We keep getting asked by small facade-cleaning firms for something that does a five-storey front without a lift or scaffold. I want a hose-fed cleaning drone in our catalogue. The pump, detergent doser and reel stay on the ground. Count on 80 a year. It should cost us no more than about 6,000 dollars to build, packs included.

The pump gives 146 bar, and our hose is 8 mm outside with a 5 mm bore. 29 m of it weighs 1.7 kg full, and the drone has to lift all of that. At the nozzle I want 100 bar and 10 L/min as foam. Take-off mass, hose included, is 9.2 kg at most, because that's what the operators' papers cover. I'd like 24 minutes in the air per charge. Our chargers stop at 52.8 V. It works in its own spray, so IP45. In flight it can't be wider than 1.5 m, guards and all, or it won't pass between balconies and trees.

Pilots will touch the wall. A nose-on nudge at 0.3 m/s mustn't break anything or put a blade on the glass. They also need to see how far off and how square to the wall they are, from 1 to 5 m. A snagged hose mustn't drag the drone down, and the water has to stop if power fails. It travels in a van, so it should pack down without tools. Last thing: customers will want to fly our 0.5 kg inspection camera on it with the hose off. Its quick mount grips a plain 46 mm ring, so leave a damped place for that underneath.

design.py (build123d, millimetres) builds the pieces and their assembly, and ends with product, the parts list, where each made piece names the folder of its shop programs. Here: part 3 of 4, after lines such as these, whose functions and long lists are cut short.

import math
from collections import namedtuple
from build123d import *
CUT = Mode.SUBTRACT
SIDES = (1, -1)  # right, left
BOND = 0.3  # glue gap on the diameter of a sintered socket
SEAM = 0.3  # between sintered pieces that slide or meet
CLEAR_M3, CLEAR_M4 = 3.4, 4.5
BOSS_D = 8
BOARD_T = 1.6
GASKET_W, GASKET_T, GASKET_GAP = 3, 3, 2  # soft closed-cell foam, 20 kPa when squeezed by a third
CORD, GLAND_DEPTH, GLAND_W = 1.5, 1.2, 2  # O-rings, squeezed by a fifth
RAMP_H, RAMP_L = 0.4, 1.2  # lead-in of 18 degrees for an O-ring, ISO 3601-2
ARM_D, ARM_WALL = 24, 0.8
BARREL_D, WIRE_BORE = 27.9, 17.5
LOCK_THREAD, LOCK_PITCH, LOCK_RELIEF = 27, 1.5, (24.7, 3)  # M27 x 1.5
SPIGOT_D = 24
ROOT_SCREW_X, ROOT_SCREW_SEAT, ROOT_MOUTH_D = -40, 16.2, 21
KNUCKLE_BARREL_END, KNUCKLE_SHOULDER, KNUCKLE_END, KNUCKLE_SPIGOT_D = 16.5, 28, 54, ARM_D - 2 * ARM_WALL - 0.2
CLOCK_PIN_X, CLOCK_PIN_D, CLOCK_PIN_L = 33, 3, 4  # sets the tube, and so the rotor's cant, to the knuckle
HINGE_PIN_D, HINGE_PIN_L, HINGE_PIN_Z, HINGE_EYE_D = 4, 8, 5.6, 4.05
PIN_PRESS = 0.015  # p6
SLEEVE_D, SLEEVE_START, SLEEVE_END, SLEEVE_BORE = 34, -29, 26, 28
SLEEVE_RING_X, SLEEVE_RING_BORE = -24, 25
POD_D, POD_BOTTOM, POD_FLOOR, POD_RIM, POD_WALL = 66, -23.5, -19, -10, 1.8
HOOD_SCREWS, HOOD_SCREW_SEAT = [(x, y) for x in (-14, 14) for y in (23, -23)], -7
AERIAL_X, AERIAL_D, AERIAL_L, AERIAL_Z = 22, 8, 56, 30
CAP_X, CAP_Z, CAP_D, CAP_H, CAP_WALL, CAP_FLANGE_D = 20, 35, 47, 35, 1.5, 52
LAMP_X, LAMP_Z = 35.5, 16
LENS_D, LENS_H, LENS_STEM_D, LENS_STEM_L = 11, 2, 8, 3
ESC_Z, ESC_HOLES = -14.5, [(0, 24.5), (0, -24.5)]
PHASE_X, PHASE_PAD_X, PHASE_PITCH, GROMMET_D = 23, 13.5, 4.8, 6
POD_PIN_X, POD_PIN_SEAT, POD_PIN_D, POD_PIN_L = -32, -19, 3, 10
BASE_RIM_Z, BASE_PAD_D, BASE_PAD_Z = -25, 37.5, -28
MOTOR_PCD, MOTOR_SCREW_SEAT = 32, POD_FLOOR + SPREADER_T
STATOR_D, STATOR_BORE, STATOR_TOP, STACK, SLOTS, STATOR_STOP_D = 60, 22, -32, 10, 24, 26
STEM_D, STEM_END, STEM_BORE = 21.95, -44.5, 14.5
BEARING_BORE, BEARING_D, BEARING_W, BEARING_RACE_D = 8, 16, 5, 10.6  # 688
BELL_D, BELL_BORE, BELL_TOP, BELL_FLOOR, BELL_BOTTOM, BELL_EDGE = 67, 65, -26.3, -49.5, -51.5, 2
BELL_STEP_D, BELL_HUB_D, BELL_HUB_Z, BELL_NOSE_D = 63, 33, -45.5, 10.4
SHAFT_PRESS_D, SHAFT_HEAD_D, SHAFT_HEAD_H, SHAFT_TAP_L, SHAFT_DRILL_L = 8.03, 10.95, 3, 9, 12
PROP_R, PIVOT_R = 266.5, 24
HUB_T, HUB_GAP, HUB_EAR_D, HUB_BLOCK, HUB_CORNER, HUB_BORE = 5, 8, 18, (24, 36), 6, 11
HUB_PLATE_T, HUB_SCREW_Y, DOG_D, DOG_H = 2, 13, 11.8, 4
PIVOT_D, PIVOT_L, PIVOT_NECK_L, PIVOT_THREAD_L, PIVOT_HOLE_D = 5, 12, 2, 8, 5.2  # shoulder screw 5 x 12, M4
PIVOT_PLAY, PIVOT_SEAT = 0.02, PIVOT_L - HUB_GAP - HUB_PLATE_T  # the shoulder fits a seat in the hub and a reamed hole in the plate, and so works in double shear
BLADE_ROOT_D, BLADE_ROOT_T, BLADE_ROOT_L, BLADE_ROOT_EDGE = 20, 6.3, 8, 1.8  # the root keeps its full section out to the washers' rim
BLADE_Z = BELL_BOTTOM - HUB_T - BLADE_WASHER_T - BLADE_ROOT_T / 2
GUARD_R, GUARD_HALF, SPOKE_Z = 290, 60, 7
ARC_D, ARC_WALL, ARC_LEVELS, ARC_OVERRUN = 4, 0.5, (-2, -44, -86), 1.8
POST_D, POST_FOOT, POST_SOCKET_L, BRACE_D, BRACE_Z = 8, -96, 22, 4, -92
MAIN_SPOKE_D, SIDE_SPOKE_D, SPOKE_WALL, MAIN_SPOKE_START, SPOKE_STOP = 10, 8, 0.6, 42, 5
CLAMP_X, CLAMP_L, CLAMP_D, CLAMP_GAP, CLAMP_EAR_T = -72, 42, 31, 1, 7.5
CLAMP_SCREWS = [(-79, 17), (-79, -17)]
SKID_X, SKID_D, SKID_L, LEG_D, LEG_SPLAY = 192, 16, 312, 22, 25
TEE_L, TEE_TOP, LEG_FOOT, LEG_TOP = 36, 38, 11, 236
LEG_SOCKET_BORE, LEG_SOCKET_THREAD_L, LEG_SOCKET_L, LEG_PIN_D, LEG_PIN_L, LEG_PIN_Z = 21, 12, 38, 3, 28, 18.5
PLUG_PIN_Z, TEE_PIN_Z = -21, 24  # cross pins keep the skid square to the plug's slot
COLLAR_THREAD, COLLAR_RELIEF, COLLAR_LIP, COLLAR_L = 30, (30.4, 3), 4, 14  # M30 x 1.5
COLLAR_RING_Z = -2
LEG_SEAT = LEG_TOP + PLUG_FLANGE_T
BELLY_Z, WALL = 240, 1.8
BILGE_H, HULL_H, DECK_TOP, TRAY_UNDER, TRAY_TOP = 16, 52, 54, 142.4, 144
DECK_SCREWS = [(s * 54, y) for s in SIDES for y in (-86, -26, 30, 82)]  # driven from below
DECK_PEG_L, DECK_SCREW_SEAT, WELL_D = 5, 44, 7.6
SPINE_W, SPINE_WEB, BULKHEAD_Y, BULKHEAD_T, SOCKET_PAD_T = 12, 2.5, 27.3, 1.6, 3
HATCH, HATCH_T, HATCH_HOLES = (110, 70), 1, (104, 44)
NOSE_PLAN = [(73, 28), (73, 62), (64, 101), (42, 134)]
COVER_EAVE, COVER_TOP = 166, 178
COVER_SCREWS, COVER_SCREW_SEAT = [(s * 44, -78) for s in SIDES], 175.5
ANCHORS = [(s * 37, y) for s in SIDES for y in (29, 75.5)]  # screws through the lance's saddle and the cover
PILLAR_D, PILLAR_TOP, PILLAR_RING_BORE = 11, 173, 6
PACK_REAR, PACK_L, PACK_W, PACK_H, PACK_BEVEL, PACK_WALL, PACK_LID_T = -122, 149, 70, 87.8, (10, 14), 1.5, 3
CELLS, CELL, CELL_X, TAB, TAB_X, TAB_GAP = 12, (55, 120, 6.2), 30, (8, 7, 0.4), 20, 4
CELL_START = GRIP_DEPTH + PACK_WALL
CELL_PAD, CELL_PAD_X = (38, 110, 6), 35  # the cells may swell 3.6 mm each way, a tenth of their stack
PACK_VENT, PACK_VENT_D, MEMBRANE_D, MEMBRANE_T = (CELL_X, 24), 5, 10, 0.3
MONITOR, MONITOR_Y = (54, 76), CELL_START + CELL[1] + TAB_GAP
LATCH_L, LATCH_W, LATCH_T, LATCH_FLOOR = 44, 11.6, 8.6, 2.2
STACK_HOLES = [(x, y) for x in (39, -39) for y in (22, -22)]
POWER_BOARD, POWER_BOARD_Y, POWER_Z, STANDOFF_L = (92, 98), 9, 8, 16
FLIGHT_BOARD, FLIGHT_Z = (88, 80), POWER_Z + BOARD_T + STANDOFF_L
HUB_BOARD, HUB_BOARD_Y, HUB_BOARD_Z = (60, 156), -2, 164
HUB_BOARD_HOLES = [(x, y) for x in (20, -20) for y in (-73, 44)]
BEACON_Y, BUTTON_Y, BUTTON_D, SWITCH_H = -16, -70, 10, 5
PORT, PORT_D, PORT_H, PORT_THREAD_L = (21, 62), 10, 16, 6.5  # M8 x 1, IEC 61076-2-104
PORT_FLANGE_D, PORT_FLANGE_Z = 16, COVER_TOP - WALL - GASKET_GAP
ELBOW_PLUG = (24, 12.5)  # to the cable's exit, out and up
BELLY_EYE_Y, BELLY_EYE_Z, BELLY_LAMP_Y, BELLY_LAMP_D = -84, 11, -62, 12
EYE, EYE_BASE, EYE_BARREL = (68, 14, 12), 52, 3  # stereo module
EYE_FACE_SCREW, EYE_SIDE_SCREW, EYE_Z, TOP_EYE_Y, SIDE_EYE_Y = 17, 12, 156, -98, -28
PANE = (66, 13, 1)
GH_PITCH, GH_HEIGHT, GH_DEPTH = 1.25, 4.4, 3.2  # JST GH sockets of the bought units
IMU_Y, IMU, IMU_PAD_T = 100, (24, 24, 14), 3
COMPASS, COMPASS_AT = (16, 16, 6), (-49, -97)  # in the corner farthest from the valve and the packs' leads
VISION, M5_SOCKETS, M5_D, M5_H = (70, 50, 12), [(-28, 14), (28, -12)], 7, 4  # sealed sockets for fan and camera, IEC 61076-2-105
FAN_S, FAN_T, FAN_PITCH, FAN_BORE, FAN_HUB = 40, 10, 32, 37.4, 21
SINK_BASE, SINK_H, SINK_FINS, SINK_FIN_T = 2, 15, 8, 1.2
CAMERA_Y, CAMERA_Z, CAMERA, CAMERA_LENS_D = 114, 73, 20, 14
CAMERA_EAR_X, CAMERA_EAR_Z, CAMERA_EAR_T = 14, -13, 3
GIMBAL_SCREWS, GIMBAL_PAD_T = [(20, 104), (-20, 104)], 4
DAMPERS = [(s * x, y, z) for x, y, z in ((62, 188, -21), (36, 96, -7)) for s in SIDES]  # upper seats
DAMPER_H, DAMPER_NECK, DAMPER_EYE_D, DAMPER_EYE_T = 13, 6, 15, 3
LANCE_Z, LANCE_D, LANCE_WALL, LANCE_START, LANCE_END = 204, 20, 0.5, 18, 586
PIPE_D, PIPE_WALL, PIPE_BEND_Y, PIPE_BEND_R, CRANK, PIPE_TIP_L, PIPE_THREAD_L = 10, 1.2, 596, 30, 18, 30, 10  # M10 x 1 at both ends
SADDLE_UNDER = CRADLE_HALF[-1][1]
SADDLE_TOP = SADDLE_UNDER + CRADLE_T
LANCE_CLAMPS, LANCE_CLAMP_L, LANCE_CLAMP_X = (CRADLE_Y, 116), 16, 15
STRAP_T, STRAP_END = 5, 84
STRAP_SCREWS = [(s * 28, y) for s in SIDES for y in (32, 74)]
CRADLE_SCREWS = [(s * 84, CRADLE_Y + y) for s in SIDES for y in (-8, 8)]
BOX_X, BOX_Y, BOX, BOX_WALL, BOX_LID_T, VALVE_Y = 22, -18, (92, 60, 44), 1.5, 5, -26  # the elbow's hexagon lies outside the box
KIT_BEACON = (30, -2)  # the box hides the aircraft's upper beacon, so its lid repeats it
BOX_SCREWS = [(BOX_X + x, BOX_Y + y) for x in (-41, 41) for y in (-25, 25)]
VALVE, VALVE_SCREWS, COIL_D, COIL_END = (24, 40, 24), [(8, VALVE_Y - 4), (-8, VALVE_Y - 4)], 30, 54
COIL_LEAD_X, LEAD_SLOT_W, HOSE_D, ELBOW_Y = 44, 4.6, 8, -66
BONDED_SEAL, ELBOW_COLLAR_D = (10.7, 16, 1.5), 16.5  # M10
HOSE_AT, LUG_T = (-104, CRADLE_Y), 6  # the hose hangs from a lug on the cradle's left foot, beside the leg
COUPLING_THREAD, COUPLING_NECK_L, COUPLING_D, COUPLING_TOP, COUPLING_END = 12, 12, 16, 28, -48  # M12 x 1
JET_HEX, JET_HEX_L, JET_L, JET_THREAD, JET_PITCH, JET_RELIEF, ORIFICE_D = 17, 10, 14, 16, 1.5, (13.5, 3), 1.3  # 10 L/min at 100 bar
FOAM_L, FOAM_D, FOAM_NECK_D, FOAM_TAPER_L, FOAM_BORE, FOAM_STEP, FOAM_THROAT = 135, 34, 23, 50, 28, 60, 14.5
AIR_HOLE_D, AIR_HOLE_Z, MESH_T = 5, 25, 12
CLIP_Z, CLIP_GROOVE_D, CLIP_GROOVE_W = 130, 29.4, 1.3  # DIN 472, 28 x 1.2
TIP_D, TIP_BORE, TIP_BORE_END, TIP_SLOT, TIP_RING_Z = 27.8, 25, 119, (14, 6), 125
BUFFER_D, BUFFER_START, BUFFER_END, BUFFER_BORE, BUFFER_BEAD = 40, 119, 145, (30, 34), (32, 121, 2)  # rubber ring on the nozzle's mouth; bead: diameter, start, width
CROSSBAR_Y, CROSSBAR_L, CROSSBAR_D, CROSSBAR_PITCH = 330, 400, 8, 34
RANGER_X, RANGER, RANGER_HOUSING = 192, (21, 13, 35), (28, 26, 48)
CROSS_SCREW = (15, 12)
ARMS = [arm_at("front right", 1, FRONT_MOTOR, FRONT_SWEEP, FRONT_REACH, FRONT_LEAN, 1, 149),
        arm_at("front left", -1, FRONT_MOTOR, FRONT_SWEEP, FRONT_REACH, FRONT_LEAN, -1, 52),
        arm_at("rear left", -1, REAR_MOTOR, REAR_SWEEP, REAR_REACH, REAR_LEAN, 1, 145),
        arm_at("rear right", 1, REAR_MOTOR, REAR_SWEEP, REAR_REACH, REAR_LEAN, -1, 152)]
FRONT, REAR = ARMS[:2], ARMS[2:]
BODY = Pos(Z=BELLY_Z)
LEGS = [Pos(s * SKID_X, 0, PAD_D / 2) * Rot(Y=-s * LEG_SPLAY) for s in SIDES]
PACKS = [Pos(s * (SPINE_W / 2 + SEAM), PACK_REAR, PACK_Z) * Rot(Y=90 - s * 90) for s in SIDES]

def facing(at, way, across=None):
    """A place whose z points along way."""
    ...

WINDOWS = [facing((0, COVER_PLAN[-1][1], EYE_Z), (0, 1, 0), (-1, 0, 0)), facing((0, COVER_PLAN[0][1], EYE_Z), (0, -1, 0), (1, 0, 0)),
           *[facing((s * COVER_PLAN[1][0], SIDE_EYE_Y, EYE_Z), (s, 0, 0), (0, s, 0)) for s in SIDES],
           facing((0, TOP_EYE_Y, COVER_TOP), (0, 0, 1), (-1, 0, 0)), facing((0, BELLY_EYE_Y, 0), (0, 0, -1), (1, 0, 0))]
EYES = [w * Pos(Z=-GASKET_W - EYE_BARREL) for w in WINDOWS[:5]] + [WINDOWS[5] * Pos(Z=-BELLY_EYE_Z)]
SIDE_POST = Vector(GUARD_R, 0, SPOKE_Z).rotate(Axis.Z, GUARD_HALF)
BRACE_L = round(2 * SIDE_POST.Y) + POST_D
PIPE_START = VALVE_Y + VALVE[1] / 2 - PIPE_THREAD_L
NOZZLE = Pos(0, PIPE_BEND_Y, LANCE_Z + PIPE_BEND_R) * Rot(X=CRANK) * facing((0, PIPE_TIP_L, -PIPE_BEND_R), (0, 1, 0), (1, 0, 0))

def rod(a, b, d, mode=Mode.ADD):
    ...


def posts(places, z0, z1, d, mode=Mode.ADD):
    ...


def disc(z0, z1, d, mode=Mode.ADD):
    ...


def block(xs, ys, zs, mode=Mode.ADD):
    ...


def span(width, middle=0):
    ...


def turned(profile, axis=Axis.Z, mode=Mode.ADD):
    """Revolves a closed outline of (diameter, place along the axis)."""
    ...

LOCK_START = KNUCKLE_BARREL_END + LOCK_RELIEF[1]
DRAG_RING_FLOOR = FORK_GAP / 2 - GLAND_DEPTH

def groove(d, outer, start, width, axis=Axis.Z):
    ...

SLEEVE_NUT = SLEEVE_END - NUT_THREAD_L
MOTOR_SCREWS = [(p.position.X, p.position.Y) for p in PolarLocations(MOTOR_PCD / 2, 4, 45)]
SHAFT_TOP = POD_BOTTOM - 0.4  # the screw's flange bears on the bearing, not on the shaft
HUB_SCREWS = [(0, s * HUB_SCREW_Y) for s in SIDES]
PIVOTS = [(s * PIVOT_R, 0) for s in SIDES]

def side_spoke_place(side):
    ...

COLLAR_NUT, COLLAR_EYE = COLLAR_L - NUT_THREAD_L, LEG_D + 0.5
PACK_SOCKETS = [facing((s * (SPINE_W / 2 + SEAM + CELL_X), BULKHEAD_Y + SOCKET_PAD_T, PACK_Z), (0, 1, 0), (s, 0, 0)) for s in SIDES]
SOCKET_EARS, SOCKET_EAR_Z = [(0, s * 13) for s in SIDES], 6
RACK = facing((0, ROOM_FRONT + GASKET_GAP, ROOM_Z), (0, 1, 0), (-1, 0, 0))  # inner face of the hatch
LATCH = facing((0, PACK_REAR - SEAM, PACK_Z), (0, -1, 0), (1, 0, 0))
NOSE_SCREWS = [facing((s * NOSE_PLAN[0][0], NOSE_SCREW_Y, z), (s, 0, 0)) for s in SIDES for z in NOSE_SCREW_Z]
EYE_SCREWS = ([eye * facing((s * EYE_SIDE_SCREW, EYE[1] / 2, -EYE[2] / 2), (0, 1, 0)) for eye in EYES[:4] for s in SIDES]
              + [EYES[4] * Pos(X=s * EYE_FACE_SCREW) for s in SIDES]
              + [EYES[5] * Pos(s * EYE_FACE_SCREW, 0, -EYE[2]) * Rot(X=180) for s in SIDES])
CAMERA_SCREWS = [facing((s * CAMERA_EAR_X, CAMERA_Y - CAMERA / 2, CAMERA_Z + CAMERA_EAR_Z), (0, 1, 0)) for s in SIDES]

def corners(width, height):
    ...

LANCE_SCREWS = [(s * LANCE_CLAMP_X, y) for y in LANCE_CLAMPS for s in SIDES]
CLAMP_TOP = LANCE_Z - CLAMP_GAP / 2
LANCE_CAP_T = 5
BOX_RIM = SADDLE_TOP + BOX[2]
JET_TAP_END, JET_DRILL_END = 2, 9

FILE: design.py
FOAM_OUTLINE = [(FOAM_NECK_D - 2, 0), (FOAM_NECK_D, 1), (FOAM_D, FOAM_TAPER_L), (FOAM_D, FOAM_L - 3), (FOAM_D - 2.5, FOAM_L)]
MOUTH_RAMP, CLIP_RAMP = ([(FOAM_BORE + 2 * RAMP_H, z), (FOAM_BORE, z - RAMP_L)] for z in (FOAM_L, CLIP_Z))  # the tip's O-ring passes the mouth, then the circlip's groove


def make_foam_barrel():
    """The jet draws air in through the side holes, and the mesh beats the mixture to foam."""
    with BuildPart() as barrel:
        turned([(JET_THREAD, 0), *FOAM_OUTLINE, *MOUTH_RAMP, (FOAM_BORE, CLIP_Z), *CLIP_RAMP, (FOAM_BORE, FOAM_STEP), (FOAM_THROAT, FOAM_STEP),
                (FOAM_THROAT, JET_L + 3), (JET_THREAD, JET_L + 3)])
        groove(FOAM_BORE, CLIP_GROOVE_D, CLIP_Z, CLIP_GROOVE_W)
        groove(BUFFER_BEAD[0], FOAM_D, *BUFFER_BEAD[1:])
        with PolarLocations(0, 4):
            rod((0, 0, AIR_HOLE_Z), (FOAM_D, 0, AIR_HOLE_Z), AIR_HOLE_D, CUT)
    return barrel.part


def make_nozzle_ring():
    """It meets the wall first. Its bead snaps into the barrel's groove, and tip and circlip pass through its bore."""
    (bead, start, width), (bore, mouth) = BUFFER_BEAD, BUFFER_BORE
    with BuildPart() as ring:
        turned([(FOAM_D, BUFFER_START), (BUFFER_D, BUFFER_START), (BUFFER_D, BUFFER_END), (mouth, BUFFER_END), (bore, FOAM_L), (FOAM_D - 2.5, FOAM_L),
                (FOAM_D, FOAM_L - 3), (FOAM_D, start + width), (bead, start + width), (bead, start), (FOAM_D, start)])
    return ring.part


TIP_START = FOAM_STEP + MESH_T + 0.1


def make_fan_tip():
    """Its slot speeds the foam up and spreads it; its skirt keeps the mesh in place."""
    with BuildPart() as tip:
        point_l = TIP_BORE / 2 / math.tan(math.radians(59))
        turned([(TIP_BORE, TIP_START), (TIP_D - 1, TIP_START), (TIP_D, TIP_START + 0.5), (TIP_D, CLIP_Z), (0, CLIP_Z), (0, TIP_BORE_END + point_l), (TIP_BORE, TIP_BORE_END)])
        groove(FOAM_BORE - 2 * GLAND_DEPTH, FOAM_BORE, TIP_RING_Z - GLAND_W / 2, GLAND_W)
        with BuildSketch(Plane.XY.offset(CLIP_Z)):
            SlotOverall(*TIP_SLOT)
        extrude(amount=TIP_BORE_END - CLIP_Z, mode=CUT)
    return tip.part


def make_crossbar_clamp():
    with BuildPart() as clamp:
        rod((0, -8, 0), (0, 18, 0), LANCE_D + 7)
        for z in span(CROSSBAR_PITCH):
            rod((-14, 0, z), (14, 0, z), CROSSBAR_D + 5)
        block(span(16), span(10), span(CROSSBAR_PITCH))
        block((0, CROSS_SCREW[0] + 5), span(10, CROSS_SCREW[1]), span(2 * CLAMP_EAR_T))
        for z in span(CROSSBAR_PITCH):
            rod((-14, 0, z), (14, 0, z), CROSSBAR_D + BOND, CUT)
        rod((0, -8, 0), (0, 18, 0), LANCE_D, CUT)
        block((0, LANCE_D + 5), (-8, 18), span(CLAMP_GAP + 0.5), CUT)
        posts([CROSS_SCREW], *span(LANCE_D), CLEAR_M3, CUT)
    return clamp.part


RANGER_BACK = 6


def make_ranger_housing():
    back = RANGER_BACK - RANGER_HOUSING[1] / 2
    with BuildPart() as housing:
        block(span(RANGER_HOUSING[0]), span(RANGER_HOUSING[1], RANGER_BACK), span(RANGER_HOUSING[2]))
        fillet(housing.edges().filter_by(Axis.Y), 4)
        chamfer(housing.faces().sort_by(Axis.Y)[0].edges(), 1.5)
        with BuildSketch(Plane.XZ.offset(-back - BOX_WALL)):
            RectangleRounded(RANGER_HOUSING[0] - 2 * BOX_WALL, RANGER_HOUSING[2] - 2 * BOX_WALL, 4 - BOX_WALL)
        extrude(amount=2 * BOX_WALL - RANGER_HOUSING[1], mode=CUT)
        for z in span(CROSSBAR_PITCH):  # the rods' sockets are also the rangefinder's seat
            block(span(RANGER_HOUSING[0] - BOX_WALL), (back + BOX_WALL, RANGER_BACK), span(CROSSBAR_D + 2.5, z))
            rod((-RANGER_HOUSING[0], 0, z), (CROSSBAR_L / 2 - RANGER_X, 0, z), CROSSBAR_D + BOND, CUT)
        block(span(RANGER[0] + BOND), (RANGER_BACK, RANGER_HOUSING[1]), span(RANGER[2] + BOND), CUT)
        block((-RANGER_HOUSING[0], 0), (-3, RANGER_HOUSING[1]), span(3), CUT)  # the moulded-in lead slides in with the unit
    return housing.part


# Bought units

# Sockets, each in its unit's frame: the mouth, with x along the pins, and their number
SOCKETS = {"module": (facing((6, 0, -EYE[2]), (0, 0, -1), (1, 0, 0)), 4),
           "inertial": (facing((0, -IMU[1] / 2, IMU[2] / 2), (0, -1, 0), (-1, 0, 0)), 4),
           "compass": (facing((0, 0, COMPASS[2]), (0, 0, 1), (1, 0, 0)), 4),
           "to controller": (facing((-18, -10, -VISION[2]), (0, 0, -1), (1, 0, 0)), 10),
           "to hub": (facing((0, 10, -VISION[2]), (0, 0, -1), (1, 0, 0)), 6)}


def sockets(*names):
    for name in names:
        mouth, pins = SOCKETS[name]
        with Locations(mouth):
            block(span(GH_PITCH * pins + 1.4), span(GH_HEIGHT), (0, -GH_DEPTH), CUT)


def make_payload_socket():
    with BuildPart() as socket:
        disc(0, PORT_H, PORT_D)
        flange = PORT_FLANGE_Z - HUB_BOARD_Z - BOARD_T
        disc(flange - 1.5, flange, PORT_FLANGE_D)
        disc(PORT_H - PORT_THREAD_L - 1, PORT_H, 8, CUT)
    return socket.part


def make_grommet():
    with BuildPart() as grommet:
        half = [(GROMMET_D, BOX_WALL / 2), (GROMMET_D + 2, BOX_WALL / 2), (GROMMET_D + 1, BOX_WALL / 2 + 1.5), (4.4, BOX_WALL / 2 + 1.5)]
        turned([*half, *[(d, -z) for d, z in half[::-1]]])
    return grommet.part


def make_payload_plug():
    reach, height = ELBOW_PLUG
    with BuildPart() as plug:
        turned([(0, -PORT_THREAD_L), (8, -PORT_THREAD_L), (8, 0), (PORT_D, 0), (PORT_D, 4.5), (12.5, 5), (12.5, height + 4), (9, height + 6.5), (0, height + 6.5)])
        rod((0, 0, height), (reach, 0, height), 10.5)
    return plug.part


def make_ranger():
    with BuildPart() as ranger:
        block(span(RANGER[0]), (0, RANGER[1]), span(RANGER[2]))
        for z in span(16):
            rod((0, RANGER[1] - 1, z), (0, RANGER[1], z), 12, CUT)
    return ranger.part


def make_valve():
    with BuildPart() as valve:
        Box(*VALVE)
        rod((VALVE[0] / 2, 0, 0), (COIL_END + 4, 0, 0), 12)
        rod((VALVE[0] / 2 + 4, 0, 0), (COIL_END, 0, 0), COIL_D)
        rod((0, -VALVE[1], 0), (0, VALVE[1], 0), 5, CUT)
        for s in SIDES:
            rod((0, s * VALVE[1] / 2, 0), (0, s * (VALVE[1] / 2 - PIPE_THREAD_L - 2), 0), PIPE_D, CUT)
        posts([(x, y - VALVE_Y) for x, y in VALVE_SCREWS], -VALVE[2] / 2, 9 - VALVE[2] / 2, 4, CUT)
    return valve.part


ELBOW_STEM, ELBOW_TAIL = VALVE_Y - VALVE[1] / 2 - ELBOW_Y, 30


def make_hose_elbow():
    with BuildPart() as elbow:
        Box(15, 15, 15)
        chamfer(elbow.edges(), 1)
        seat = ELBOW_STEM - BONDED_SEAL[2]
        with BuildSketch(Plane.XZ):
            RegularPolygon(7, 6, major_radius=False)
        extrude(amount=-seat)
        rod((0, seat - 2, 0), (0, seat, 0), ELBOW_COLLAR_D)
        rod((0, 0, 0), (0, ELBOW_STEM + PIPE_THREAD_L, 0), PIPE_D)
        rod((0, 0, 0), (-ELBOW_TAIL, 0, 0), HOSE_D + 3.5)  # crimp sleeve
        rod((0, -2, 0), (0, ELBOW_STEM + PIPE_THREAD_L, 0), 5.5, CUT)
        rod((0, 0, 0), (-ELBOW_TAIL, 0, 0), 5, CUT)
    return elbow.part


def make_hose_coupling():
    with BuildPart() as coupling:
        tail = HOSE_D + 2.5
        turned([(5, COUPLING_TOP), (tail, COUPLING_TOP), (tail, COUPLING_NECK_L), (COUPLING_THREAD, COUPLING_NECK_L), (COUPLING_THREAD, -6), (COUPLING_D, -7),
                (COUPLING_D, -26), (tail, -28), (tail, COUPLING_END), (5, COUPLING_END)])
        hexagon(17, -4, 0)
        disc(-4, 0, 5, CUT)
    return coupling.part


def make_coupling_nut():
    with BuildPart() as nut:
        hexagon(17, 0, 4)
        disc(0, 4, COUPLING_THREAD, CUT)
    return nut.part


def make_foam_mesh():
    with BuildPart() as mesh:
        with BuildSketch():
            Circle(FOAM_BORE / 2 + 0.045)
            with HexLocations(2.6, 3, 3):
                Circle(2, mode=CUT)
        extrude(amount=MESH_T)
    return mesh.part


def make_circlip():
    with BuildPart() as clip:
        with BuildSketch():
            Circle(CLIP_GROOVE_D / 2)
            with Locations((0.5, 0)):
                Circle(CLIP_GROOVE_D / 2 - 2.4, mode=CUT)
            with Locations([(11.6, s * 4) for s in SIDES]):
                Circle(2.2)
                Circle(1, mode=CUT)
            Rectangle(CLIP_GROOVE_D, 4, align=(Align.MIN, Align.CENTER), mode=CUT)
        extrude(amount=CLIP_GROOVE_W - 0.1)
    return clip.part


def make_stereo_module():
    with BuildPart() as module:
        block(span(EYE[0]), span(EYE[1]), (-EYE[2], 0))
        posts([(x, 0) for x in span(EYE_BASE)], 0, EYE_BARREL, 9)
        posts([(x, 0) for x in span(9)], 0, EYE_BARREL, 6)
        posts([(s * EYE_FACE_SCREW, 0) for s in SIDES], 0, -EYE[2], 3.2, CUT)
        for s in SIDES:
            rod((s * EYE_SIDE_SCREW, -EYE[1], -EYE[2] / 2), (s * EYE_SIDE_SCREW, EYE[1], -EYE[2] / 2), 3.2, CUT)
        sockets("module")
    return module.part


def make_pilot_camera():
    with BuildPart() as camera:
        Box(CAMERA, CAMERA, CAMERA)
        with BuildSketch(Plane.XZ.offset(CAMERA / 2)):
            with Locations((0, CAMERA_EAR_Z)):
                SlotCenterToCenter(2 * CAMERA_EAR_X, BOSS_D)
                with GridLocations(2 * CAMERA_EAR_X, 0, 2, 1):
                    Circle(1.6, mode=CUT)
        extrude(amount=-CAMERA_EAR_T)
        rod((0, 0, 0), (0, NOSE_PLAN[-1][1] - CAMERA_Y + 1, 0), CAMERA_LENS_D)
    return camera.part


def make_vision_processor():
    with BuildPart() as unit:
        with BuildSketch():
            RectangleRounded(*VISION[:2], 3)
        extrude(amount=-VISION[2])
        posts(corners(FAN_PITCH, FAN_PITCH), 0, -7, 3, CUT)
        posts(M5_SOCKETS, 0, M5_H, M5_D)
        posts(M5_SOCKETS, M5_H, M5_H - 5, 5, CUT)
        sockets("to controller", "to hub")
    return unit.part


def make_compass():
    with BuildPart() as unit:
        with BuildSketch():
            RectangleRounded(*COMPASS[:2], 2)
        extrude(amount=COMPASS[2])
        sockets("compass")
    return unit.part


def make_fan_frame():
    with BuildPart() as frame:
        with BuildSketch():
            RectangleRounded(FAN_S, FAN_S, 3.4)
            Circle(FAN_BORE / 2, mode=CUT)
        extrude(amount=FAN_T)
        disc(0, 2, FAN_HUB)
        with PolarLocations(0, 3):
            block((0, FAN_BORE / 2 + 0.5), span(3), (0, 2))
        posts(corners(FAN_PITCH, FAN_PITCH), 0, FAN_T, 3.5, CUT)
    return frame.part


def make_fan_rotor():
    with BuildPart() as rotor:
        disc(2.4, FAN_T - 0.5, FAN_HUB)
        with PolarLocations(13.5, 7), Locations(Pos(Z=6) * Rot(X=40)):
            Box(8.4, 8, 0.8)
    return rotor.part


def make_inertial_unit():
    with BuildPart() as unit:
        with BuildSketch():
            RectangleRounded(*IMU[:2], 2)
        extrude(amount=IMU[2])
        sockets("inertial")
    return unit.part


def make_damping_pad():
    with BuildPart() as pad:
        with BuildSketch():
            RectangleRounded(*IMU[:2], 2)
        extrude(amount=IMU_PAD_T)
    return pad.part


def make_belly_beacon():
    with BuildPart() as beacon:
        turned([(0, -2), (BELLY_LAMP_D - 4, -2), (BELLY_LAMP_D, 0), (BELLY_LAMP_D, WALL), (BELLY_LAMP_D + 4, WALL), (BELLY_LAMP_D + 4, 7), (0, 7)])
    return beacon.part


def make_ring(bore, d, length):
    """Washers, bearing rings and, with no bore, round aerials and lamps."""
    with BuildPart() as ring:
        turned([(bore, 0), (d, 0), (d, length), (bore, length)])
    return ring.part


def make_o_ring(bore):
    with BuildPart() as ring:
        Torus((bore + CORD) / 2, CORD / 2)
    return ring.part


def make_grooved_pin():
    with BuildPart() as pin:
        turned([(0, -POD_PIN_L), (POD_PIN_D - 0.7, -POD_PIN_L), (POD_PIN_D, 0.9 - POD_PIN_L), (POD_PIN_D, 0), (5.2, 0), (4.2, 0.9), (2.2, 1.6), (0, 1.8)])
    return pin.part


def make_insert(d, length):
    with BuildPart() as insert:
        turned([(d, 0), (d + 1, 0), (d + 1, -length), (d, -length)])
    return insert.part


def make_dowel(d, length, tap=0):
    with BuildPart() as dowel:
        disc(0, length, d + PIN_PRESS)
        chamfer(dowel.edges().filter_by(GeomType.CIRCLE), d / 10)
        if tap:  # with both pins pulled, an arm comes off its root
            disc(length - 2.5 * tap, length, tap, CUT)
    return dowel.part


def hexagon(flats, z0, z1, mode=Mode.ADD):
    with BuildSketch(Plane.XY.offset(z0)) as outline:
        RegularPolygon(flats / 2, 6, major_radius=False)
    extrude(outline.sketch, z1 - z0, mode=mode)


def make_screw(kind, d, length):
    head = {"cap": [(d, 0), (1.5 * d + 1, 0), (1.5 * d + 1, 0.9 * d), (1.5 * d + 0.5, d)],  # ISO 4762
            "button": [(d, 0), (1.9 * d, 0), (1.9 * d, 0.08 * d), (1.73 * d, 0.22 * d), (0.8 * d, 0.55 * d)],  # ISO 7380
            "flanged": [(d, 0), (2.35 * d, 0), (2.35 * d, 0.2 * d), (1.8 * d, 0.2 * d), (0.8 * d, 0.55 * d)],  # ISO 7380-2
            "countersunk": [(d, -0.62 * d), (2.24 * d, 0)],  # ISO 10642
            "tapping": [(d, 0), (1.9 * d, 0), (1.9 * d, 0.48 * d), (1.24 * d, 0.83 * d)]}[kind]
    tip = [(0.2 * d, -length), (d, 0.8 * d - length)] if kind == "tapping" else [(0.77 * d, -length), (d, 0.12 * d - length)]
    top = head[-1][1]
    with BuildPart() as screw:
        turned([(0, -length), *tip, *head, (0, top)])
        hexagon((0.83 if kind == "cap" else 0.63) * d, top - 0.4 * d, top, CUT)
    return screw.part


def make_shoulder_screw(length):
    with BuildPart() as screw:
        turned([(0, -PIVOT_THREAD_L), (3.2, -PIVOT_THREAD_L), (4, 0.4 - PIVOT_THREAD_L), (4, -PIVOT_NECK_L), (3, -PIVOT_NECK_L), (3, 0),
                (PIVOT_D - PIVOT_PLAY, 0), (PIVOT_D - PIVOT_PLAY, length), (9, length), (9, length + 3.6), (8.2, length + 4), (0, length + 4)])
        hexagon(2.5, length + 2, length + 4, CUT)
    return screw.part


def make_nut():
    with BuildPart() as nut:  # ISO 10511 M3
        hexagon(5.5, 0, 2.4)
        turned([(0, 2.4), (5.2, 2.4), (4.4, 4), (0, 4)])
        disc(0, 4, 3, CUT)
    return nut.part


def make_standoff():
    with BuildPart() as standoff:
        hexagon(5.5, 0, STANDOFF_L)
        disc(-6, 0, 3)
        disc(STANDOFF_L - 7, STANDOFF_L, 3, CUT)
    return standoff.part


# Where each copy stands

def on(place, points, z=0, turn=Location()):
    return [place * Pos(x, y, z) * turn for x, y in points]


DOWN, ALONG_X, ALONG_Y = Rot(X=180), Rot(Y=90), Rot(X=-90)
PODS, HINGES = [a.place for a in ARMS], [a.hinge for a in ARMS]
ROTORS = [a.place * Rot(Z=a.phase) for a in ARMS]
BLADES = [rotor * Rot(Z=turn) * Pos(PIVOT_R, 0, BLADE_Z) for rotor in ROTORS for turn in (0, 180)]
BEARINGS = [pod * Pos(Z=z) for pod in PODS for z in (POD_BOTTOM - BEARING_W, STEM_END)]
HUB_UNDER = BELL_BOTTOM - HUB_T - HUB_GAP - HUB_PLATE_T
LANCE = BODY * Pos(Z=LANCE_Z)
CROSSBAR = LANCE * Pos(Y=CROSSBAR_Y)
RANGERS = [CROSSBAR * Rot(Y=90 - s * 90) * Pos(X=RANGER_X) for s in SIDES]
MONITORS = [BODY * pack * Pos(CELL_X, MONITOR_Y, 0) * ALONG_Y for pack in PACKS]
FAN = BODY * RACK * Pos(Z=HATCH_T + SINK_H)
COUPLING = BODY * Pos(*HOSE_AT)

PLACES = {
    **dict.fromkeys(["Hull", "Upper frame", "Nose shell", "Top cover", "Gimbal bracket", "Gimbal plate", "Belly strap", "Lance cradle", "Valve box", "Valve box lid"], [BODY]),
    **dict.fromkeys(["Hinge root", "Hinge knuckle", "Lock sleeve"], HINGES),
    **dict.fromkeys(["Motor pod", "Pod seal", "Motor base", "Stator"], PODS),
    **dict.fromkeys(["Motor bell", "Motor shaft", "Magnet ring"], ROTORS),
    **dict.fromkeys(["Front pod cover", "Guard hub", "Guard cap"], PODS[:2]),
    **dict.fromkeys(["Bearing outer ring", "Bearing inner ring"], BEARINGS),
    "Hinge pin": [h * turn * Pos(Z=HINGE_PIN_Z) for h in HINGES for turn in (Location(), DOWN)],
    "Drag ring": [h * Pos(Z=s * (DRAG_RING_FLOOR + GLAND_DEPTH / 2)) for h in HINGES for s in SIDES],
    "Clocking pin": [h * Pos(CLOCK_PIN_X, ARM_D / 2 - 0.1 - CLOCK_PIN_L) * ALONG_Y for h in HINGES],
    "Root screw": [h * turn * Pos(ROOT_SCREW_X, 0, ROOT_SCREW_SEAT) for h in HINGES for turn in (Location(), DOWN)],
    "Sleeve ring": [h * Pos(X=SLEEVE_RING_X) * ALONG_X for h in HINGES],
    "Front arm tube": [a.place * Pos(X=KNUCKLE_SHOULDER - a.reach) * ALONG_X for a in FRONT],
    "Rear arm tube": [a.place * Pos(X=KNUCKLE_SHOULDER - a.reach) * ALONG_X for a in REAR],
    "Pod pin": [pod * Pos(POD_PIN_X, 0, POD_PIN_SEAT) * DOWN for pod in PODS],
    "Rear pod cover": PODS[2:],
    "Aerial cap": [pod * Pos(CAP_X, 0, CAP_Z) for pod in PODS[2:]],
    "Satellite aerial": [pod * Pos(CAP_X, 0, CAP_Z) for pod in PODS[2:]],
    "Radio aerial": [pod * Pos(AERIAL_X, 0, AERIAL_Z) for pod in PODS[:2]],
    "Lamp lens": [pod * Pos(LAMP_X, 0, LAMP_Z) * ALONG_X for pod in PODS] + [BODY * Pos(0, BEACON_Y, COVER_TOP)],
    "Arm lamp": [pod * facing((LAMP_X - LENS_STEM_L, 0, LAMP_Z), (-1, 0, 0), (0, 1, 0)) for pod in PODS],
    "Pod cover screw": [p for pod in PODS for p in on(pod, HOOD_SCREWS, HOOD_SCREW_SEAT)],
    "Speed controller": [pod * Pos(Z=ESC_Z) for pod in PODS],
    "Speed controller screw": [p for pod in PODS for p in on(pod, ESC_HOLES, ESC_Z + BOARD_T)],
    "Motor screw": [p for pod in PODS for p in on(pod, MOTOR_SCREWS, MOTOR_SCREW_SEAT)],
    "Motor sleeve": [p for pod in PODS for p in on(pod, MOTOR_SCREWS, POD_BOTTOM)],
    "Heat spreader": [pod * Pos(Z=POD_FLOOR) for pod in PODS],
    "Thermal pad": [pod * Pos(Z=MOTOR_SCREW_SEAT) for pod in PODS],
    "Bearing spacer": [pod * Pos(Z=STEM_END + BEARING_W) for pod in PODS],
    "Winding": [pod * p for pod in PODS for p in (Pos(Z=STATOR_TOP), Pos(Z=STATOR_TOP - STACK) * DOWN)],
    "Shaft screw": [rotor * Pos(Z=POD_BOTTOM) for rotor in ROTORS],
    "Propeller hub": [rotor * Pos(Z=BELL_BOTTOM) for rotor in ROTORS],
    "Hub plate": [rotor * Pos(Z=HUB_UNDER) for rotor in ROTORS],
    "Hub screw": [p for rotor in ROTORS for p in on(rotor, HUB_SCREWS, HUB_UNDER, DOWN)],
    "Blade screw": [p for rotor in ROTORS for p in on(rotor, PIVOTS, BELL_BOTTOM - HUB_T + PIVOT_SEAT, DOWN)],
    "Blade washer": [blade * turn * Pos(Z=BLADE_ROOT_T / 2) for blade in BLADES for turn in (Location(), DOWN)],
    "Blade spring": [p for rotor in ROTORS for p in on(rotor, PIVOTS, HUB_UNDER + HUB_PLATE_T)],
    "Anticlockwise blade": BLADES[0:2] + BLADES[4:6],
    "Clockwise blade": BLADES[2:4] + BLADES[6:8],
    "Guard screw": [p for pod in PODS[:2] for p in on(pod, CLAMP_SCREWS, CLAMP_EAR_T)],
    "Guard nut": [p for pod in PODS[:2] for p in on(pod, CLAMP_SCREWS, -CLAMP_EAR_T, DOWN)],
    "Main spoke": [pod * Pos(MAIN_SPOKE_START, 0, SPOKE_Z) * ALONG_X for pod in PODS[:2]],
    "Side spoke": [pod * side_spoke_place(s) for pod in PODS[:2] for s in SIDES],
    "Middle upright": [pod * Pos(X=GUARD_R) for pod in PODS[:2]],
    "Left upright": [pod * Pos(SIDE_POST.X, SIDE_POST.Y) for pod in PODS[:2]],
    "Right upright": [pod * Pos(SIDE_POST.X, -SIDE_POST.Y) for pod in PODS[:2]],
    "Guard arc": [pod * Pos(Z=z) * Rot(Z=-GUARD_HALF - ARC_OVERRUN) for pod in PODS[:2] for z in ARC_LEVELS],
    "Guard brace": [pod * Pos(SIDE_POST.X, -BRACE_L / 2, BRACE_Z) * ALONG_Y for pod in PODS[:2]],
    "Leg socket": [leg * Pos(Z=LEG_SEAT) for leg in LEGS],
    "Leg pin": [leg * Pos(0, -LEG_PIN_L / 2, z) * ALONG_Y for z in (LEG_SEAT + LEG_PIN_Z, TEE_PIN_Z) for leg in LEGS],
    "Plug pin": [leg * Pos(0, -LEG_D / 2, LEG_TOP + PLUG_PIN_Z) * ALONG_Y for leg in LEGS],
    "Leg plug": [leg * Pos(Z=LEG_TOP) for leg in LEGS],
    "Leg collar": [leg * Pos(Z=LEG_TOP) for leg in LEGS],
    "Collar ring": [leg * Pos(Z=LEG_TOP + COLLAR_RING_Z) for leg in LEGS],
    "Leg tube": [leg * Pos(Z=LEG_FOOT) for leg in LEGS],
    "Skid tee": LEGS,
    "Skid tube": [leg * Pos(Y=-SKID_L / 2) * ALONG_Y for leg in LEGS],
    "Skid pad": [leg * facing((0, s * SKID_L / 2, 0), (0, s, 0)) for leg in LEGS for s in SIDES],
    "Hull insert": on(BODY, STACK_HOLES, POWER_Z) + on(BODY, STRAP_SCREWS + GIMBAL_SCREWS, 0, DOWN),
    "Deck insert": on(BODY, DECK_SCREWS, HULL_H - DECK_PEG_L, DOWN),
    "Sealing washer": on(BODY, DECK_SCREWS, DECK_SCREW_SEAT, DOWN),
    "Deck screw": on(BODY, DECK_SCREWS, DECK_SCREW_SEAT - 0.5, DOWN),
    "Deck gasket": [BODY * Pos(Z=HULL_H - GASKET_GAP)],
    "Cover gasket": [BODY * Pos(Z=TRAY_TOP)],
    "Socket gasket": [BODY * p * Pos(Z=GASKET_GAP - SEAM - SOCKET_PAD_T) * DOWN for p in PACK_SOCKETS],
    "Port gasket": on(BODY, [PORT], PORT_FLANGE_Z),
    "Pillar insert": on(BODY, COVER_SCREWS + ANCHORS, PILLAR_TOP - GLAND_DEPTH),
    "Pillar ring": on(BODY, COVER_SCREWS + ANCHORS, PILLAR_TOP - GLAND_DEPTH / 2),
    "Anchor screw": on(BODY, ANCHORS, SADDLE_TOP),
    "Nose screw": [BODY * p for p in NOSE_SCREWS],
    "Cover screw": on(BODY, COVER_SCREWS, COVER_SCREW_SEAT),
    "Sensor window": [BODY * w * Pos(Z=-PANE[2]) for w in WINDOWS],
    "Stereo module": [BODY * eye for eye in EYES],
    "Module screw": [BODY * p for p in EYE_SCREWS],
    "Power board": [BODY * Pos(Z=POWER_Z)],
    "Standoff": on(BODY, STACK_HOLES, POWER_Z + BOARD_T),
    "Flight controller": [BODY * Pos(Z=FLIGHT_Z)],
    "Stack screw": on(BODY, STACK_HOLES, FLIGHT_Z + BOARD_T),
    "Hub board": [BODY * Pos(Z=HUB_BOARD_Z)],
    "Hub board screw": on(BODY, HUB_BOARD_HOLES, HUB_BOARD_Z + BOARD_T),
    "Payload socket": on(BODY, [PORT], HUB_BOARD_Z + BOARD_T),
    "Payload plug": on(BODY, [PORT], HUB_BOARD_Z + BOARD_T + PORT_H),
    "Power button": [BODY * Pos(0, BUTTON_Y, COVER_TOP - WALL)],
    "Belly beacon": [BODY * Pos(Y=BELLY_LAMP_Y)],
    "Damping pad": [BODY * Pos(0, IMU_Y, WALL)],
    "Inertial unit": [BODY * Pos(0, IMU_Y, WALL + IMU_PAD_T)],
    "Vision processor": [BODY * RACK],
    "Nose hatch": [BODY * RACK],
    "Hatch gasket": [BODY * RACK * Pos(Z=-GASKET_GAP)],
    "Processor screw": on(BODY * RACK, corners(*HATCH_HOLES), HATCH_T),
    "Heat sink": [BODY * RACK * Pos(Z=HATCH_T)],
    "Fan frame": [FAN],
    "Fan rotor": [FAN],
    "Fan screw": on(FAN, corners(FAN_PITCH, FAN_PITCH), FAN_T),
    "Pilot camera": [BODY * Pos(0, CAMERA_Y, CAMERA_Z)],
    "Camera screw": [BODY * p * Pos(Z=CAMERA_EAR_T) for p in CAMERA_SCREWS],
    "Compass": on(BODY, [COMPASS_AT], TRAY_TOP),
    "Battery socket": [BODY * p for p in PACK_SOCKETS],
    "Socket screw": [screw for p in PACK_SOCKETS for screw in on(BODY * p, SOCKET_EARS, SOCKET_EAR_Z + 3)],
    "Battery case": [BODY * pack for pack in PACKS],
    "Battery lid": [BODY * pack for pack in PACKS],
    "Pack vent": [BODY * pack * Pos(PACK_VENT[0], PACK_L - PACK_WALL - MEMBRANE_T, PACK_VENT[1]) * ALONG_Y for pack in PACKS],
    "Cell block": [BODY * pack * Pos(CELL_X, CELL_START) for pack in PACKS],
    "Cell pad": [BODY * pack * Pos(CELL_PAD_X, CELL_START + CELL[1] / 2) * turn * Pos(Z=CELLS * CELL[2] / 2 - 0.1) for pack in PACKS for turn in (Location(), DOWN)],
    "Battery monitor": MONITORS,
    "Battery plug": [board * Pos(Z=BOARD_T) for board in MONITORS],
    "Battery latch": [BODY * LATCH],
    "Latch insert": [BODY * LATCH],
    "Latch spring": [BODY * LATCH * Pos(Z=LATCH_FLOOR)],
    "Latch screw": [BODY * LATCH],
    "Gimbal screw": on(BODY, GIMBAL_SCREWS, -GIMBAL_PAD_T, DOWN),
    "Damper": [BODY * Pos(x, y, z - DAMPER_H / 2) for x, y, z in DAMPERS],
    "Strap screw": on(BODY, STRAP_SCREWS + CRADLE_SCREWS, -STRAP_T, DOWN),

    "Cradle insert": on(BODY, LANCE_SCREWS, CLAMP_TOP) + on(BODY, CRADLE_SCREWS, 0, DOWN),
    "Lance cap": [LANCE * Pos(Y=y) for y in LANCE_CLAMPS],
    "Lance cap screw": on(LANCE, LANCE_SCREWS, LANCE_CAP_T),
    "Water valve": [LANCE * Pos(Y=VALVE_Y)],
    "Valve screw": on(BODY, VALVE_SCREWS, SADDLE_UNDER, DOWN),
    "Lid screw": on(BODY, BOX_SCREWS, BOX_RIM + BOX_WALL),
    "Grommet": [pod * Pos(PHASE_X, 0, (POD_BOTTOM + BASE_RIM_Z) / 2) for pod in PODS] + [LANCE * Pos(COIL_LEAD_X, BOX_Y + (BOX[1] - BOX_WALL) / 2) * ALONG_Y],
    "Hose elbow": [LANCE * Pos(Y=ELBOW_Y)],
    "Elbow seal": [LANCE * Pos(Y=ELBOW_Y + ELBOW_STEM - BONDED_SEAL[2]) * ALONG_Y],
    "Lance pipe": [LANCE * Pos(Y=PIPE_START)],
    "Lance sleeve": [LANCE * Pos(Y=LANCE_START) * ALONG_Y],
    "Lance bush": [LANCE * facing((0, y, 0), (0, s, 0)) for s, y in zip(SIDES, (LANCE_END, LANCE_START))],
    "Nozzle jet": [BODY * NOZZLE],
    "Foam barrel": [BODY * NOZZLE],
    "Foam mesh": [BODY * NOZZLE * Pos(Z=FOAM_STEP)],
    "Fan tip": [BODY * NOZZLE],
    "Nozzle ring": [BODY * NOZZLE],
    "Tip ring": [BODY * NOZZLE * Pos(Z=TIP_RING_Z)],
    "Tip circlip": [BODY * NOZZLE * Pos(Z=CLIP_Z)],
    "Crossbar clamp": [CROSSBAR],
    "Crossbar rod": [CROSSBAR * Pos(-CROSSBAR_L / 2, 0, z) * ALONG_X for z in span(CROSSBAR_PITCH)],
    "Crossbar screw": on(CROSSBAR, [CROSS_SCREW], CLAMP_EAR_T),
    "Crossbar nut": on(CROSSBAR, [CROSS_SCREW], -CLAMP_EAR_T, DOWN),
    "Ranger housing": RANGERS,
    "Wall rangefinder": [p * Pos(Y=RANGER_BACK) for p in RANGERS],
    "Hose coupling": [COUPLING],
    "Coupling nut": [COUPLING * Pos(Z=LUG_T)],
    "Kit beacon": [BODY * Pos(*KIT_BEACON, BOX_RIM + BOX_LID_T) * DOWN],
}


def copies(name, piece):
    return [place * piece for place in PLACES[name]]


# What each piece is

BLUE, NAVY, GREY, BLACK, GREEN = "#3fb4e6 paint", "#1b2a63 plastic", "#2e3036 plastic", "black plastic", "green plastic"
ALUMINIUM, ALLOY, ACETAL, STEEL, ANODISED = "aluminium 6061-T6", "aluminium 7075-T6", "acetal (POM)", "stainless steel", "black anodised"
MOTOR_KIT = "frameless brushless outrunner motor 6010, 120 KV, 24 slots 28 poles, 52.8 V 900 W"
FAN_NAME = "axial fan with brushless motor, 40 x 40 x 10, 12 V 1 W, 11 m3/h, IP68"


def made(folder, material, finish, **more):
    return {"folder": folder, "material": material, "finish": finish, **more}


def stainless(name):
    return {"bought": name, "material": STEEL, "finish": STEEL}


def unit(name, grams, material="plastic", finish=BLACK, **more):
    return {"bought": name, "grams": grams, "material": material, "finish": finish, **more}


def thread(male, d, pitch, a, b):
    return {"male": male, "d": d, "pitch": pitch, "from": a, "to": b}


def tapped(d, places, z0, z1):
    return [thread(False, d, {3: 0.5, 4: 0.7}[d], (x, y, z0), (x, y, z1)) for x, y in places]


def point(place, *at):
    return [round(v, 3) for v in (place * Pos(*at)).position]


def way(place, *toward):
    return [round(v, 6) for v in (place * Pos(*toward)).position - place.position]


PIPE_TIP = Pos(0, -PIPE_START, -LANCE_Z) * NOZZLE
PIPE_THREADS = [thread(True, PIPE_D, 1, (0, 0, 0), (0, PIPE_THREAD_L, 0)), thread(True, PIPE_D, 1, point(PIPE_TIP, 0, 0, 0), point(PIPE_TIP, 0, 0, -PIPE_THREAD_L))]
JET_THREADS = [thread(False, PIPE_D, 1, (0, 0, -JET_HEX_L), (0, 0, JET_TAP_END)), thread(True, JET_THREAD, JET_PITCH, (0, 0, JET_RELIEF[1]), (0, 0, JET_L))]
ROOT_THREADS = [hole for s in SIDES for hole in tapped(3, [(ROOT_SCREW_X, 0)], s * SPIGOT_D / 2, s * WIRE_BORE / 2)]
VALVE_THREADS = ([thread(False, PIPE_D, 1, (0, s * VALVE[1] / 2, 0), (0, s * (VALVE[1] / 2 - PIPE_THREAD_L - 2), 0)) for s in SIDES]
                 + tapped(4, [(x, y - VALVE_Y) for x, y in VALVE_SCREWS], -VALVE[2] / 2, 9 - VALVE[2] / 2))
SHOULDER_THREADS = [thread(True, 4, 0.7, (0, 0, -PIVOT_NECK_L), (0, 0, -PIVOT_THREAD_L))]
BEACON = unit("LED beacon 12 mm, 5 V 0.2 A, potted, with leads", 2, "PC", "clear")

PIECES = {
    "Hull": made("hull", "PA12", GREY),
    "Upper frame": made("upper_frame", "PA12", GREY),
    "Nose shell": made("nose_shell", "PA12", BLUE),
    "Top cover": made("top_cover", "PA12", GREY),
    "Sensor window": made("sensor_window", "acrylic", "clear"),
    "Lamp lens": made("lamp_lens", "acrylic", "clear"),
    "Power button": made("power_button", "rubber EPDM", "grey rubber"),
    "Hull insert": {"bought": "INSERT M3x4"},
    "Deck insert": {"bought": "INSERT M3x4"},
    "Deck screw": stainless("ISO4762 M3x8 A2"),
    "Sealing washer": {"bought": "NYLON M3"},
    "Nose screw": stainless("TAPPING 2.9x9.5 A2"),
    "Pillar insert": {"bought": "INSERT M4x6"},
    "Pillar ring": {"bought": "ORING 6x1.5"},
    "Cover screw": stainless("ISO7380 M4x10 A2"),
    "Anchor screw": stainless("ISO7380 M4x20 A2"),
    "Deck gasket": made("deck_gasket", "foam", "black foam"),
    "Cover gasket": made("cover_gasket", "foam", "black foam"),
    "Socket gasket": made("socket_gasket", "foam", "black foam"),
    "Port gasket": made("port_gasket", "foam", "black foam"),
    "Hatch gasket": made("hatch_gasket", "foam", "black foam"),
    "Nose hatch": made("nose_hatch", ALUMINIUM, ANODISED),
    "Hinge root": made("hinge_root", ALUMINIUM, ANODISED, threads=ROOT_THREADS),
    "Hinge knuckle": made("hinge_knuckle", ALUMINIUM, ANODISED, threads=[thread(True, LOCK_THREAD, LOCK_PITCH, (LOCK_START, 0, 0), (KNUCKLE_SHOULDER, 0, 0))]),
    "Lock sleeve": made("lock_sleeve", ACETAL, BLACK, threads=[thread(False, LOCK_THREAD, LOCK_PITCH, (SLEEVE_END, 0, 0), (SLEEVE_NUT, 0, 0))]),
    "Hinge pin": unit("stainless dowel pin 4 p6 x 8, tapped M2 for a puller", 0.7, STEEL, STEEL),
    "Drag ring": {"bought": "ORING 15x1.5"},
    "Clocking pin": unit("stainless dowel pin 3 p6 x 4", 0.2, STEEL, STEEL),
    "Sleeve ring": {"bought": "ORING 25x1.5"},
    "Root screw": stainless("ISO7380 M3x8 A2"),
    "Front arm tube": made("front_arm_tube", ALLOY, BLUE),
    "Rear arm tube": made("rear_arm_tube", ALLOY, BLUE),
    "Motor pod": made("motor_pod", "PA12", BLACK),
    "Front pod cover": made("front_pod_cover", "PA12", BLACK),
    "Rear pod cover": made("rear_pod_cover", "PA12", BLACK),
    "Aerial cap": made("aerial_cap", "PA12", GREY),
    "Pod cover screw": stainless("TAPPING 2.9x9.5 A2"),
    "Pod seal": unit("self-adhesive closed-cell foam strip 2 x 2, 230 long", 0.2, "foam", "black foam"),
    "Pod pin": unit("grooved pin 3 x 10, round head, stainless, ISO 8746", 0.7, STEEL, STEEL),
    "Radio aerial": unit("dipole aerial 2.4 and 5.8 GHz, 8 x 56, with U.FL pigtail", 4),
    "Satellite aerial": unit("helical RTK satellite aerial, 38 x 26, with U.FL pigtail", 16),
    "Arm lamp": unit("LED lamp 8 mm, 20 mA, with leads", 0.5, "epoxy", "red plastic"),
    "Speed controller": made("speed_controller", "FR4", GREEN),
    "Speed controller screw": stainless("TAPPING 2.9x8 A2"),
    "Thermal pad": unit("soft silicone thermal pad, 6 W/mK, 15 x 36 x 3", 4.6, "silicone", "grey rubber"),
    "Heat spreader": made("heat_spreader", ALUMINIUM, "aluminium"),
    "Motor sleeve": unit("aluminium round spacer M3 x 4.5, plain, outside 6", 0.25, "aluminium", "aluminium"),
    "Motor base": made("motor_base", ALUMINIUM, ANODISED, threads=tapped(3, MOTOR_SCREWS, POD_BOTTOM, BASE_PAD_Z)),
    "Motor bell": made("motor_bell", ALUMINIUM, ANODISED, threads=tapped(3, HUB_SCREWS, BELL_BOTTOM, BELL_HUB_Z)),
    "Motor shaft": made("motor_shaft", "stainless steel 303", STEEL, threads=tapped(4, [(0, 0)], SHAFT_TOP, SHAFT_TOP - SHAFT_TAP_L)),
    "Bearing spacer": made("bearing_spacer", ALUMINIUM, "aluminium"),
    "Stator": unit(MOTOR_KIT, 95, "silicon steel", "steel"),
    "Winding": unit(MOTOR_KIT, 24, "copper", "copper"),
    "Magnet ring": unit(MOTOR_KIT, 35, "steel and neodymium", "nickel"),
    "Bearing outer ring": stainless("BEARING 688"),
    "Bearing inner ring": stainless("BEARING 688"),
    "Shaft screw": unit("flanged button head screw M4 x 8, stainless", 1.3, STEEL, STEEL, threads=[thread(True, 4, 0.7, (0, 0, 0), (0, 0, -8))]),
    "Motor screw": stainless("ISO7380 M3x10 A2"),
    "Propeller hub": made("propeller_hub", ALLOY, ANODISED, threads=tapped(4, PIVOTS, PIVOT_SEAT - HUB_T, DOG_H)),
    "Hub plate": made("hub_plate", ALLOY, ANODISED),
    "Anticlockwise blade": made("anticlockwise_blade", "PA6-GF30", BLACK),
    "Clockwise blade": made("clockwise_blade", "PA6-GF30", BLACK),
    "Blade washer": unit("ptfe washer 5.3 x 16 x 0.5", 0.2, "PTFE", "white plastic"),
    "Blade spring": unit("wave spring washer 5.3 x 10 x 0.15, free height 1.3, 20 N", 0.1, STEEL, STEEL, flexible=True),
    "Blade screw": unit("shoulder screw 5 x 12, M4, stainless", 4.3, STEEL, STEEL, threads=SHOULDER_THREADS),
    "Hub screw": stainless("ISO7380 M3x20 A2"),
    "Guard hub": made("guard_hub", "PA12", BLACK),
    "Guard cap": made("guard_cap", "PA12", BLACK),
    "Guard screw": stainless("ISO4762 M3x20 A2"),
    "Guard nut": stainless("ISO10511 M3"),
    "Main spoke": made("main_spoke", ALLOY, ANODISED),
    "Side spoke": made("side_spoke", ALLOY, ANODISED),
    "Guard brace": made("guard_brace", ALLOY, ANODISED),
    "Guard arc": made("guard_arc", ALLOY, ANODISED),
    "Middle upright": made("middle_upright", "PA12", BLACK),
    "Left upright": made("left_upright", "PA12", BLACK),
    "Right upright": made("right_upright", "PA12", BLACK),
    "Leg socket": made("leg_socket", ALUMINIUM, ANODISED, threads=[thread(True, COLLAR_THREAD, LOCK_PITCH, (0, 0, 0), (0, 0, LEG_SOCKET_THREAD_L))]),
    "Leg pin": unit("stainless dowel pin 3 p6 x 28", 1.5, STEEL, STEEL),
    "Plug pin": unit("stainless dowel pin 3 p6 x 22", 1.2, STEEL, STEEL),
    "Leg plug": made("leg_plug", ALUMINIUM, ANODISED),
    "Leg collar": made("leg_collar", ACETAL, BLACK, threads=[thread(False, COLLAR_THREAD, LOCK_PITCH, (0, 0, COLLAR_L), (0, 0, COLLAR_NUT))]),
    "Collar ring": {"bought": "ORING 22x1.5"},
    "Leg tube": made("leg_tube", ALLOY, BLUE),
    "Skid tee": made("skid_tee", "PA12", BLACK),
    "Skid tube": made("skid_tube", ALLOY, BLUE),
    "Skid pad": made("skid_pad", "rubber EPDM", "black rubber"),
    "Power board": made("power_board", "FR4", GREEN),
    "Flight controller": made("flight_controller", "FR4", GREEN),
    "Hub board": made("hub_board", "FR4", GREEN),
    "Standoff": unit("male-female hexagon standoff M3 x 16 + 6, 5.5 across flats, aluminium", 1.1, "aluminium", "aluminium", threads=[thread(True, 3, 0.5, (0, 0, 0), (0, 0, -6)), *tapped(3, [(0, 0)], STANDOFF_L, STANDOFF_L - 7)]),
    "Stack screw": stainless("ISO7380 M3x6 A2"),
    "Hub board screw": stainless("TAPPING 2.9x9.5 A2"),
    "Payload socket": unit("M8 board socket with flange, 8 poles, IP67", 5, "brass", "nickel", threads=[thread(False, 8, 1, (0, 0, PORT_H), (0, 0, PORT_H - PORT_THREAD_L - 1))]),
    "Payload plug": unit("circular cable plug M8 A, 8 pins, angled, field-wireable, 30 V, 1.5 A", 6, threads=[thread(True, 8, 1, (0, 0, 0), (0, 0, -PORT_THREAD_L))]),
    "Stereo module": unit("stereo camera and infrared range module, 5 V 0.3 A, serial", 18),
    "Module screw": stainless("TAPPING 2.9x20 A2"),
    "Belly beacon": BEACON,
    "Damping pad": made("damping_pad", "foam", "grey foam"),
    "Inertial unit": unit("dual inertial measurement unit in a weighted case, 5 V 0.1 A, serial", 28, "aluminium", "aluminium"),
    "Vision processor": unit("vision processor and video encoder module, 12 V 8 W", 65, "aluminium", "aluminium", threads=tapped(3, corners(FAN_PITCH, FAN_PITCH), 0, -7)),
    "Processor screw": stainless("TAPPING 2.9x8 A2"),
    "Heat sink": made("heat_sink", "aluminium 6063-T6", ANODISED),
    "Fan frame": unit(FAN_NAME, 9.9),
    "Fan rotor": unit(FAN_NAME, 6.8),
    "Fan screw": stainless("ISO7380 M3x30 A2"),
    "Pilot camera": unit("pilot camera, 145 degrees, 5 V 0.2 A, USB, IP67 with moulded lead", 14),
    "Compass": unit("three-axis compass module, 5 V 0.01 A, I2C", 2),
    "Camera screw": stainless("TAPPING 2.9x9.5 A2"),
    "Battery case": made("battery_case", "PA12", BLUE),
    "Battery lid": made("battery_lid", "PA12", GREY),
    "Cell pad": made("cell_pad", "foam", "grey foam"),
    "Pack vent": unit("self-adhesive vent membrane on a polyester ring, 10 across, IP67, bursts at 0.3 bar", 0.05, "polyester", "white plastic"),
    "Battery monitor": made("battery_monitor", "FR4", GREEN),
    "Cell block": unit("block of 12 lithium polymer pouch cells, 46.2 V, 5.935 Ah, 274 Wh", 1180, "lithium polymer", "aluminium"),
    "Battery plug": unit("blade connector receptacle with guide holes, 5 poles, 60 V 60 A", 9),
    "Battery socket": unit("blade connector header with guide pins, floating 0.8 mm, 5 poles, 60 V 60 A", 9),
    "Socket screw": stainless("TAPPING 2.9x9.5 A2"),
    "Battery latch": made("battery_latch", "PA12", BLACK),
    "Latch insert": {"bought": "INSERT M4x8"},
    "Latch spring": made("latch_spring", "stainless steel 304", STEEL),
    "Latch screw": unit("shoulder screw 5 x 10, M4, stainless", 4, STEEL, STEEL, threads=SHOULDER_THREADS),
    "Gimbal bracket": made("gimbal_bracket", "PA12", BLACK),
    "Gimbal plate": made("gimbal_plate", "PA12", BLACK),
    "Damper": unit("gimbal damping ball 13.5 x 13", 1.8, "silicone", "black rubber"),
    "Gimbal screw": stainless("ISO7380 M3x8 A2"),
    "Belly strap": made("belly_strap", "PA12", BLUE),
    "Lance cradle": made("lance_cradle", "PA12", BLUE),
    "Cradle insert": {"bought": "INSERT M3x4"},
    "Strap screw": stainless("ISO7380 M3x10 A2"),
    "Lance cap": made("lance_cap", "PA12", BLACK),
    "Lance cap screw": stainless("ISO4762 M3x10 A2"),
    "Valve box": made("valve_box", "PA12", NAVY),
    "Valve box lid": made("valve_box_lid", "PA12", NAVY),
    "Lid screw": stainless("TAPPING 2.9x9.5 A2"),
    "Grommet": unit("rubber grommet, 6 mm hole, 1.5 mm panel", 0.2, "rubber", "black rubber"),
    "Water valve": unit("solenoid water valve 2/2, shut at rest, soft-closing, M10 x 1, 200 bar, 12 V 8 W, IP65 coil in a steel can, with leads", 190, STEEL, STEEL, threads=VALVE_THREADS),
    "Valve screw": stainless("ISO10642 M4x20 A2"),
    "Hose elbow": unit("swivel hose elbow M10 x 1 for DN5 hose, 250 bar", 48, STEEL, STEEL, threads=[thread(True, PIPE_D, 1, (0, ELBOW_STEM - BONDED_SEAL[2], 0), (0, ELBOW_STEM + PIPE_THREAD_L, 0))]),
    "Elbow seal": unit("bonded seal M10, 10.7 x 16 x 1.5, stainless and nitrile, 400 bar", 1, STEEL, STEEL),
    "Lance pipe": made("lance_pipe", "titanium grade 2", "titanium", threads=PIPE_THREADS),
    "Lance sleeve": made("lance_sleeve", ALLOY, BLUE),
    "Lance bush": made("lance_bush", "PA12", BLUE),
    "Nozzle jet": made("nozzle_jet", "stainless steel 316", STEEL, threads=JET_THREADS),
    "Foam barrel": made("foam_barrel", "PP", NAVY, threads=[thread(False, JET_THREAD, JET_PITCH, (0, 0, 0), (0, 0, JET_L + 3))]),
    "Foam mesh": unit("knitted stainless foam mesh, 28 x 12", 10, STEEL, STEEL),
    "Fan tip": made("fan_tip", "PP", NAVY),
    "Nozzle ring": made("nozzle_ring", "rubber EPDM", "black rubber"),
    "Tip ring": {"bought": "ORING 25x1.5"},
    "Tip circlip": unit("bore circlip DIN 472 28 x 1.2, stainless", 1.8, STEEL, STEEL, flexible=True),
    "Crossbar clamp": made("crossbar_clamp", "PA12", BLACK),
    "Crossbar rod": made("crossbar_rod", ALLOY, ANODISED),
    "Crossbar screw": stainless("ISO4762 M3x20 A2"),
    "Crossbar nut": stainless("ISO10511 M3"),
    "Ranger housing": made("ranger_housing", "PA12", BLACK),
    "Wall rangefinder": unit("laser rangefinder 0.2 to 8 m, 5 V 0.1 A, pulse-width output, IP67 with moulded lead", 8),
    "Hose coupling": unit("pressure-balanced breakaway quick coupling DN5, bulkhead M12 x 1, 250 bar, self-sealing, parts at 60 N", 42, STEEL, STEEL,
                          threads=[thread(True, COUPLING_THREAD, 1, (0, 0, 0), (0, 0, COUPLING_NECK_L))]),
    "Coupling nut": unit("thin bulkhead nut M12 x 1, stainless", 4, STEEL, STEEL, threads=[thread(False, COUPLING_THREAD, 1, (0, 0, 0), (0, 0, 4))]),
    "Kit beacon": BEACON,
}


# Bodies, joins, joints and the order of assembly

UP, UNDER, OUT, IN, AHEAD, BEHIND = (0, 0, 1), (0, 0, -1), (1, 0, 0), (-1, 0, 0), (0, 1, 0), (0, -1, 0)
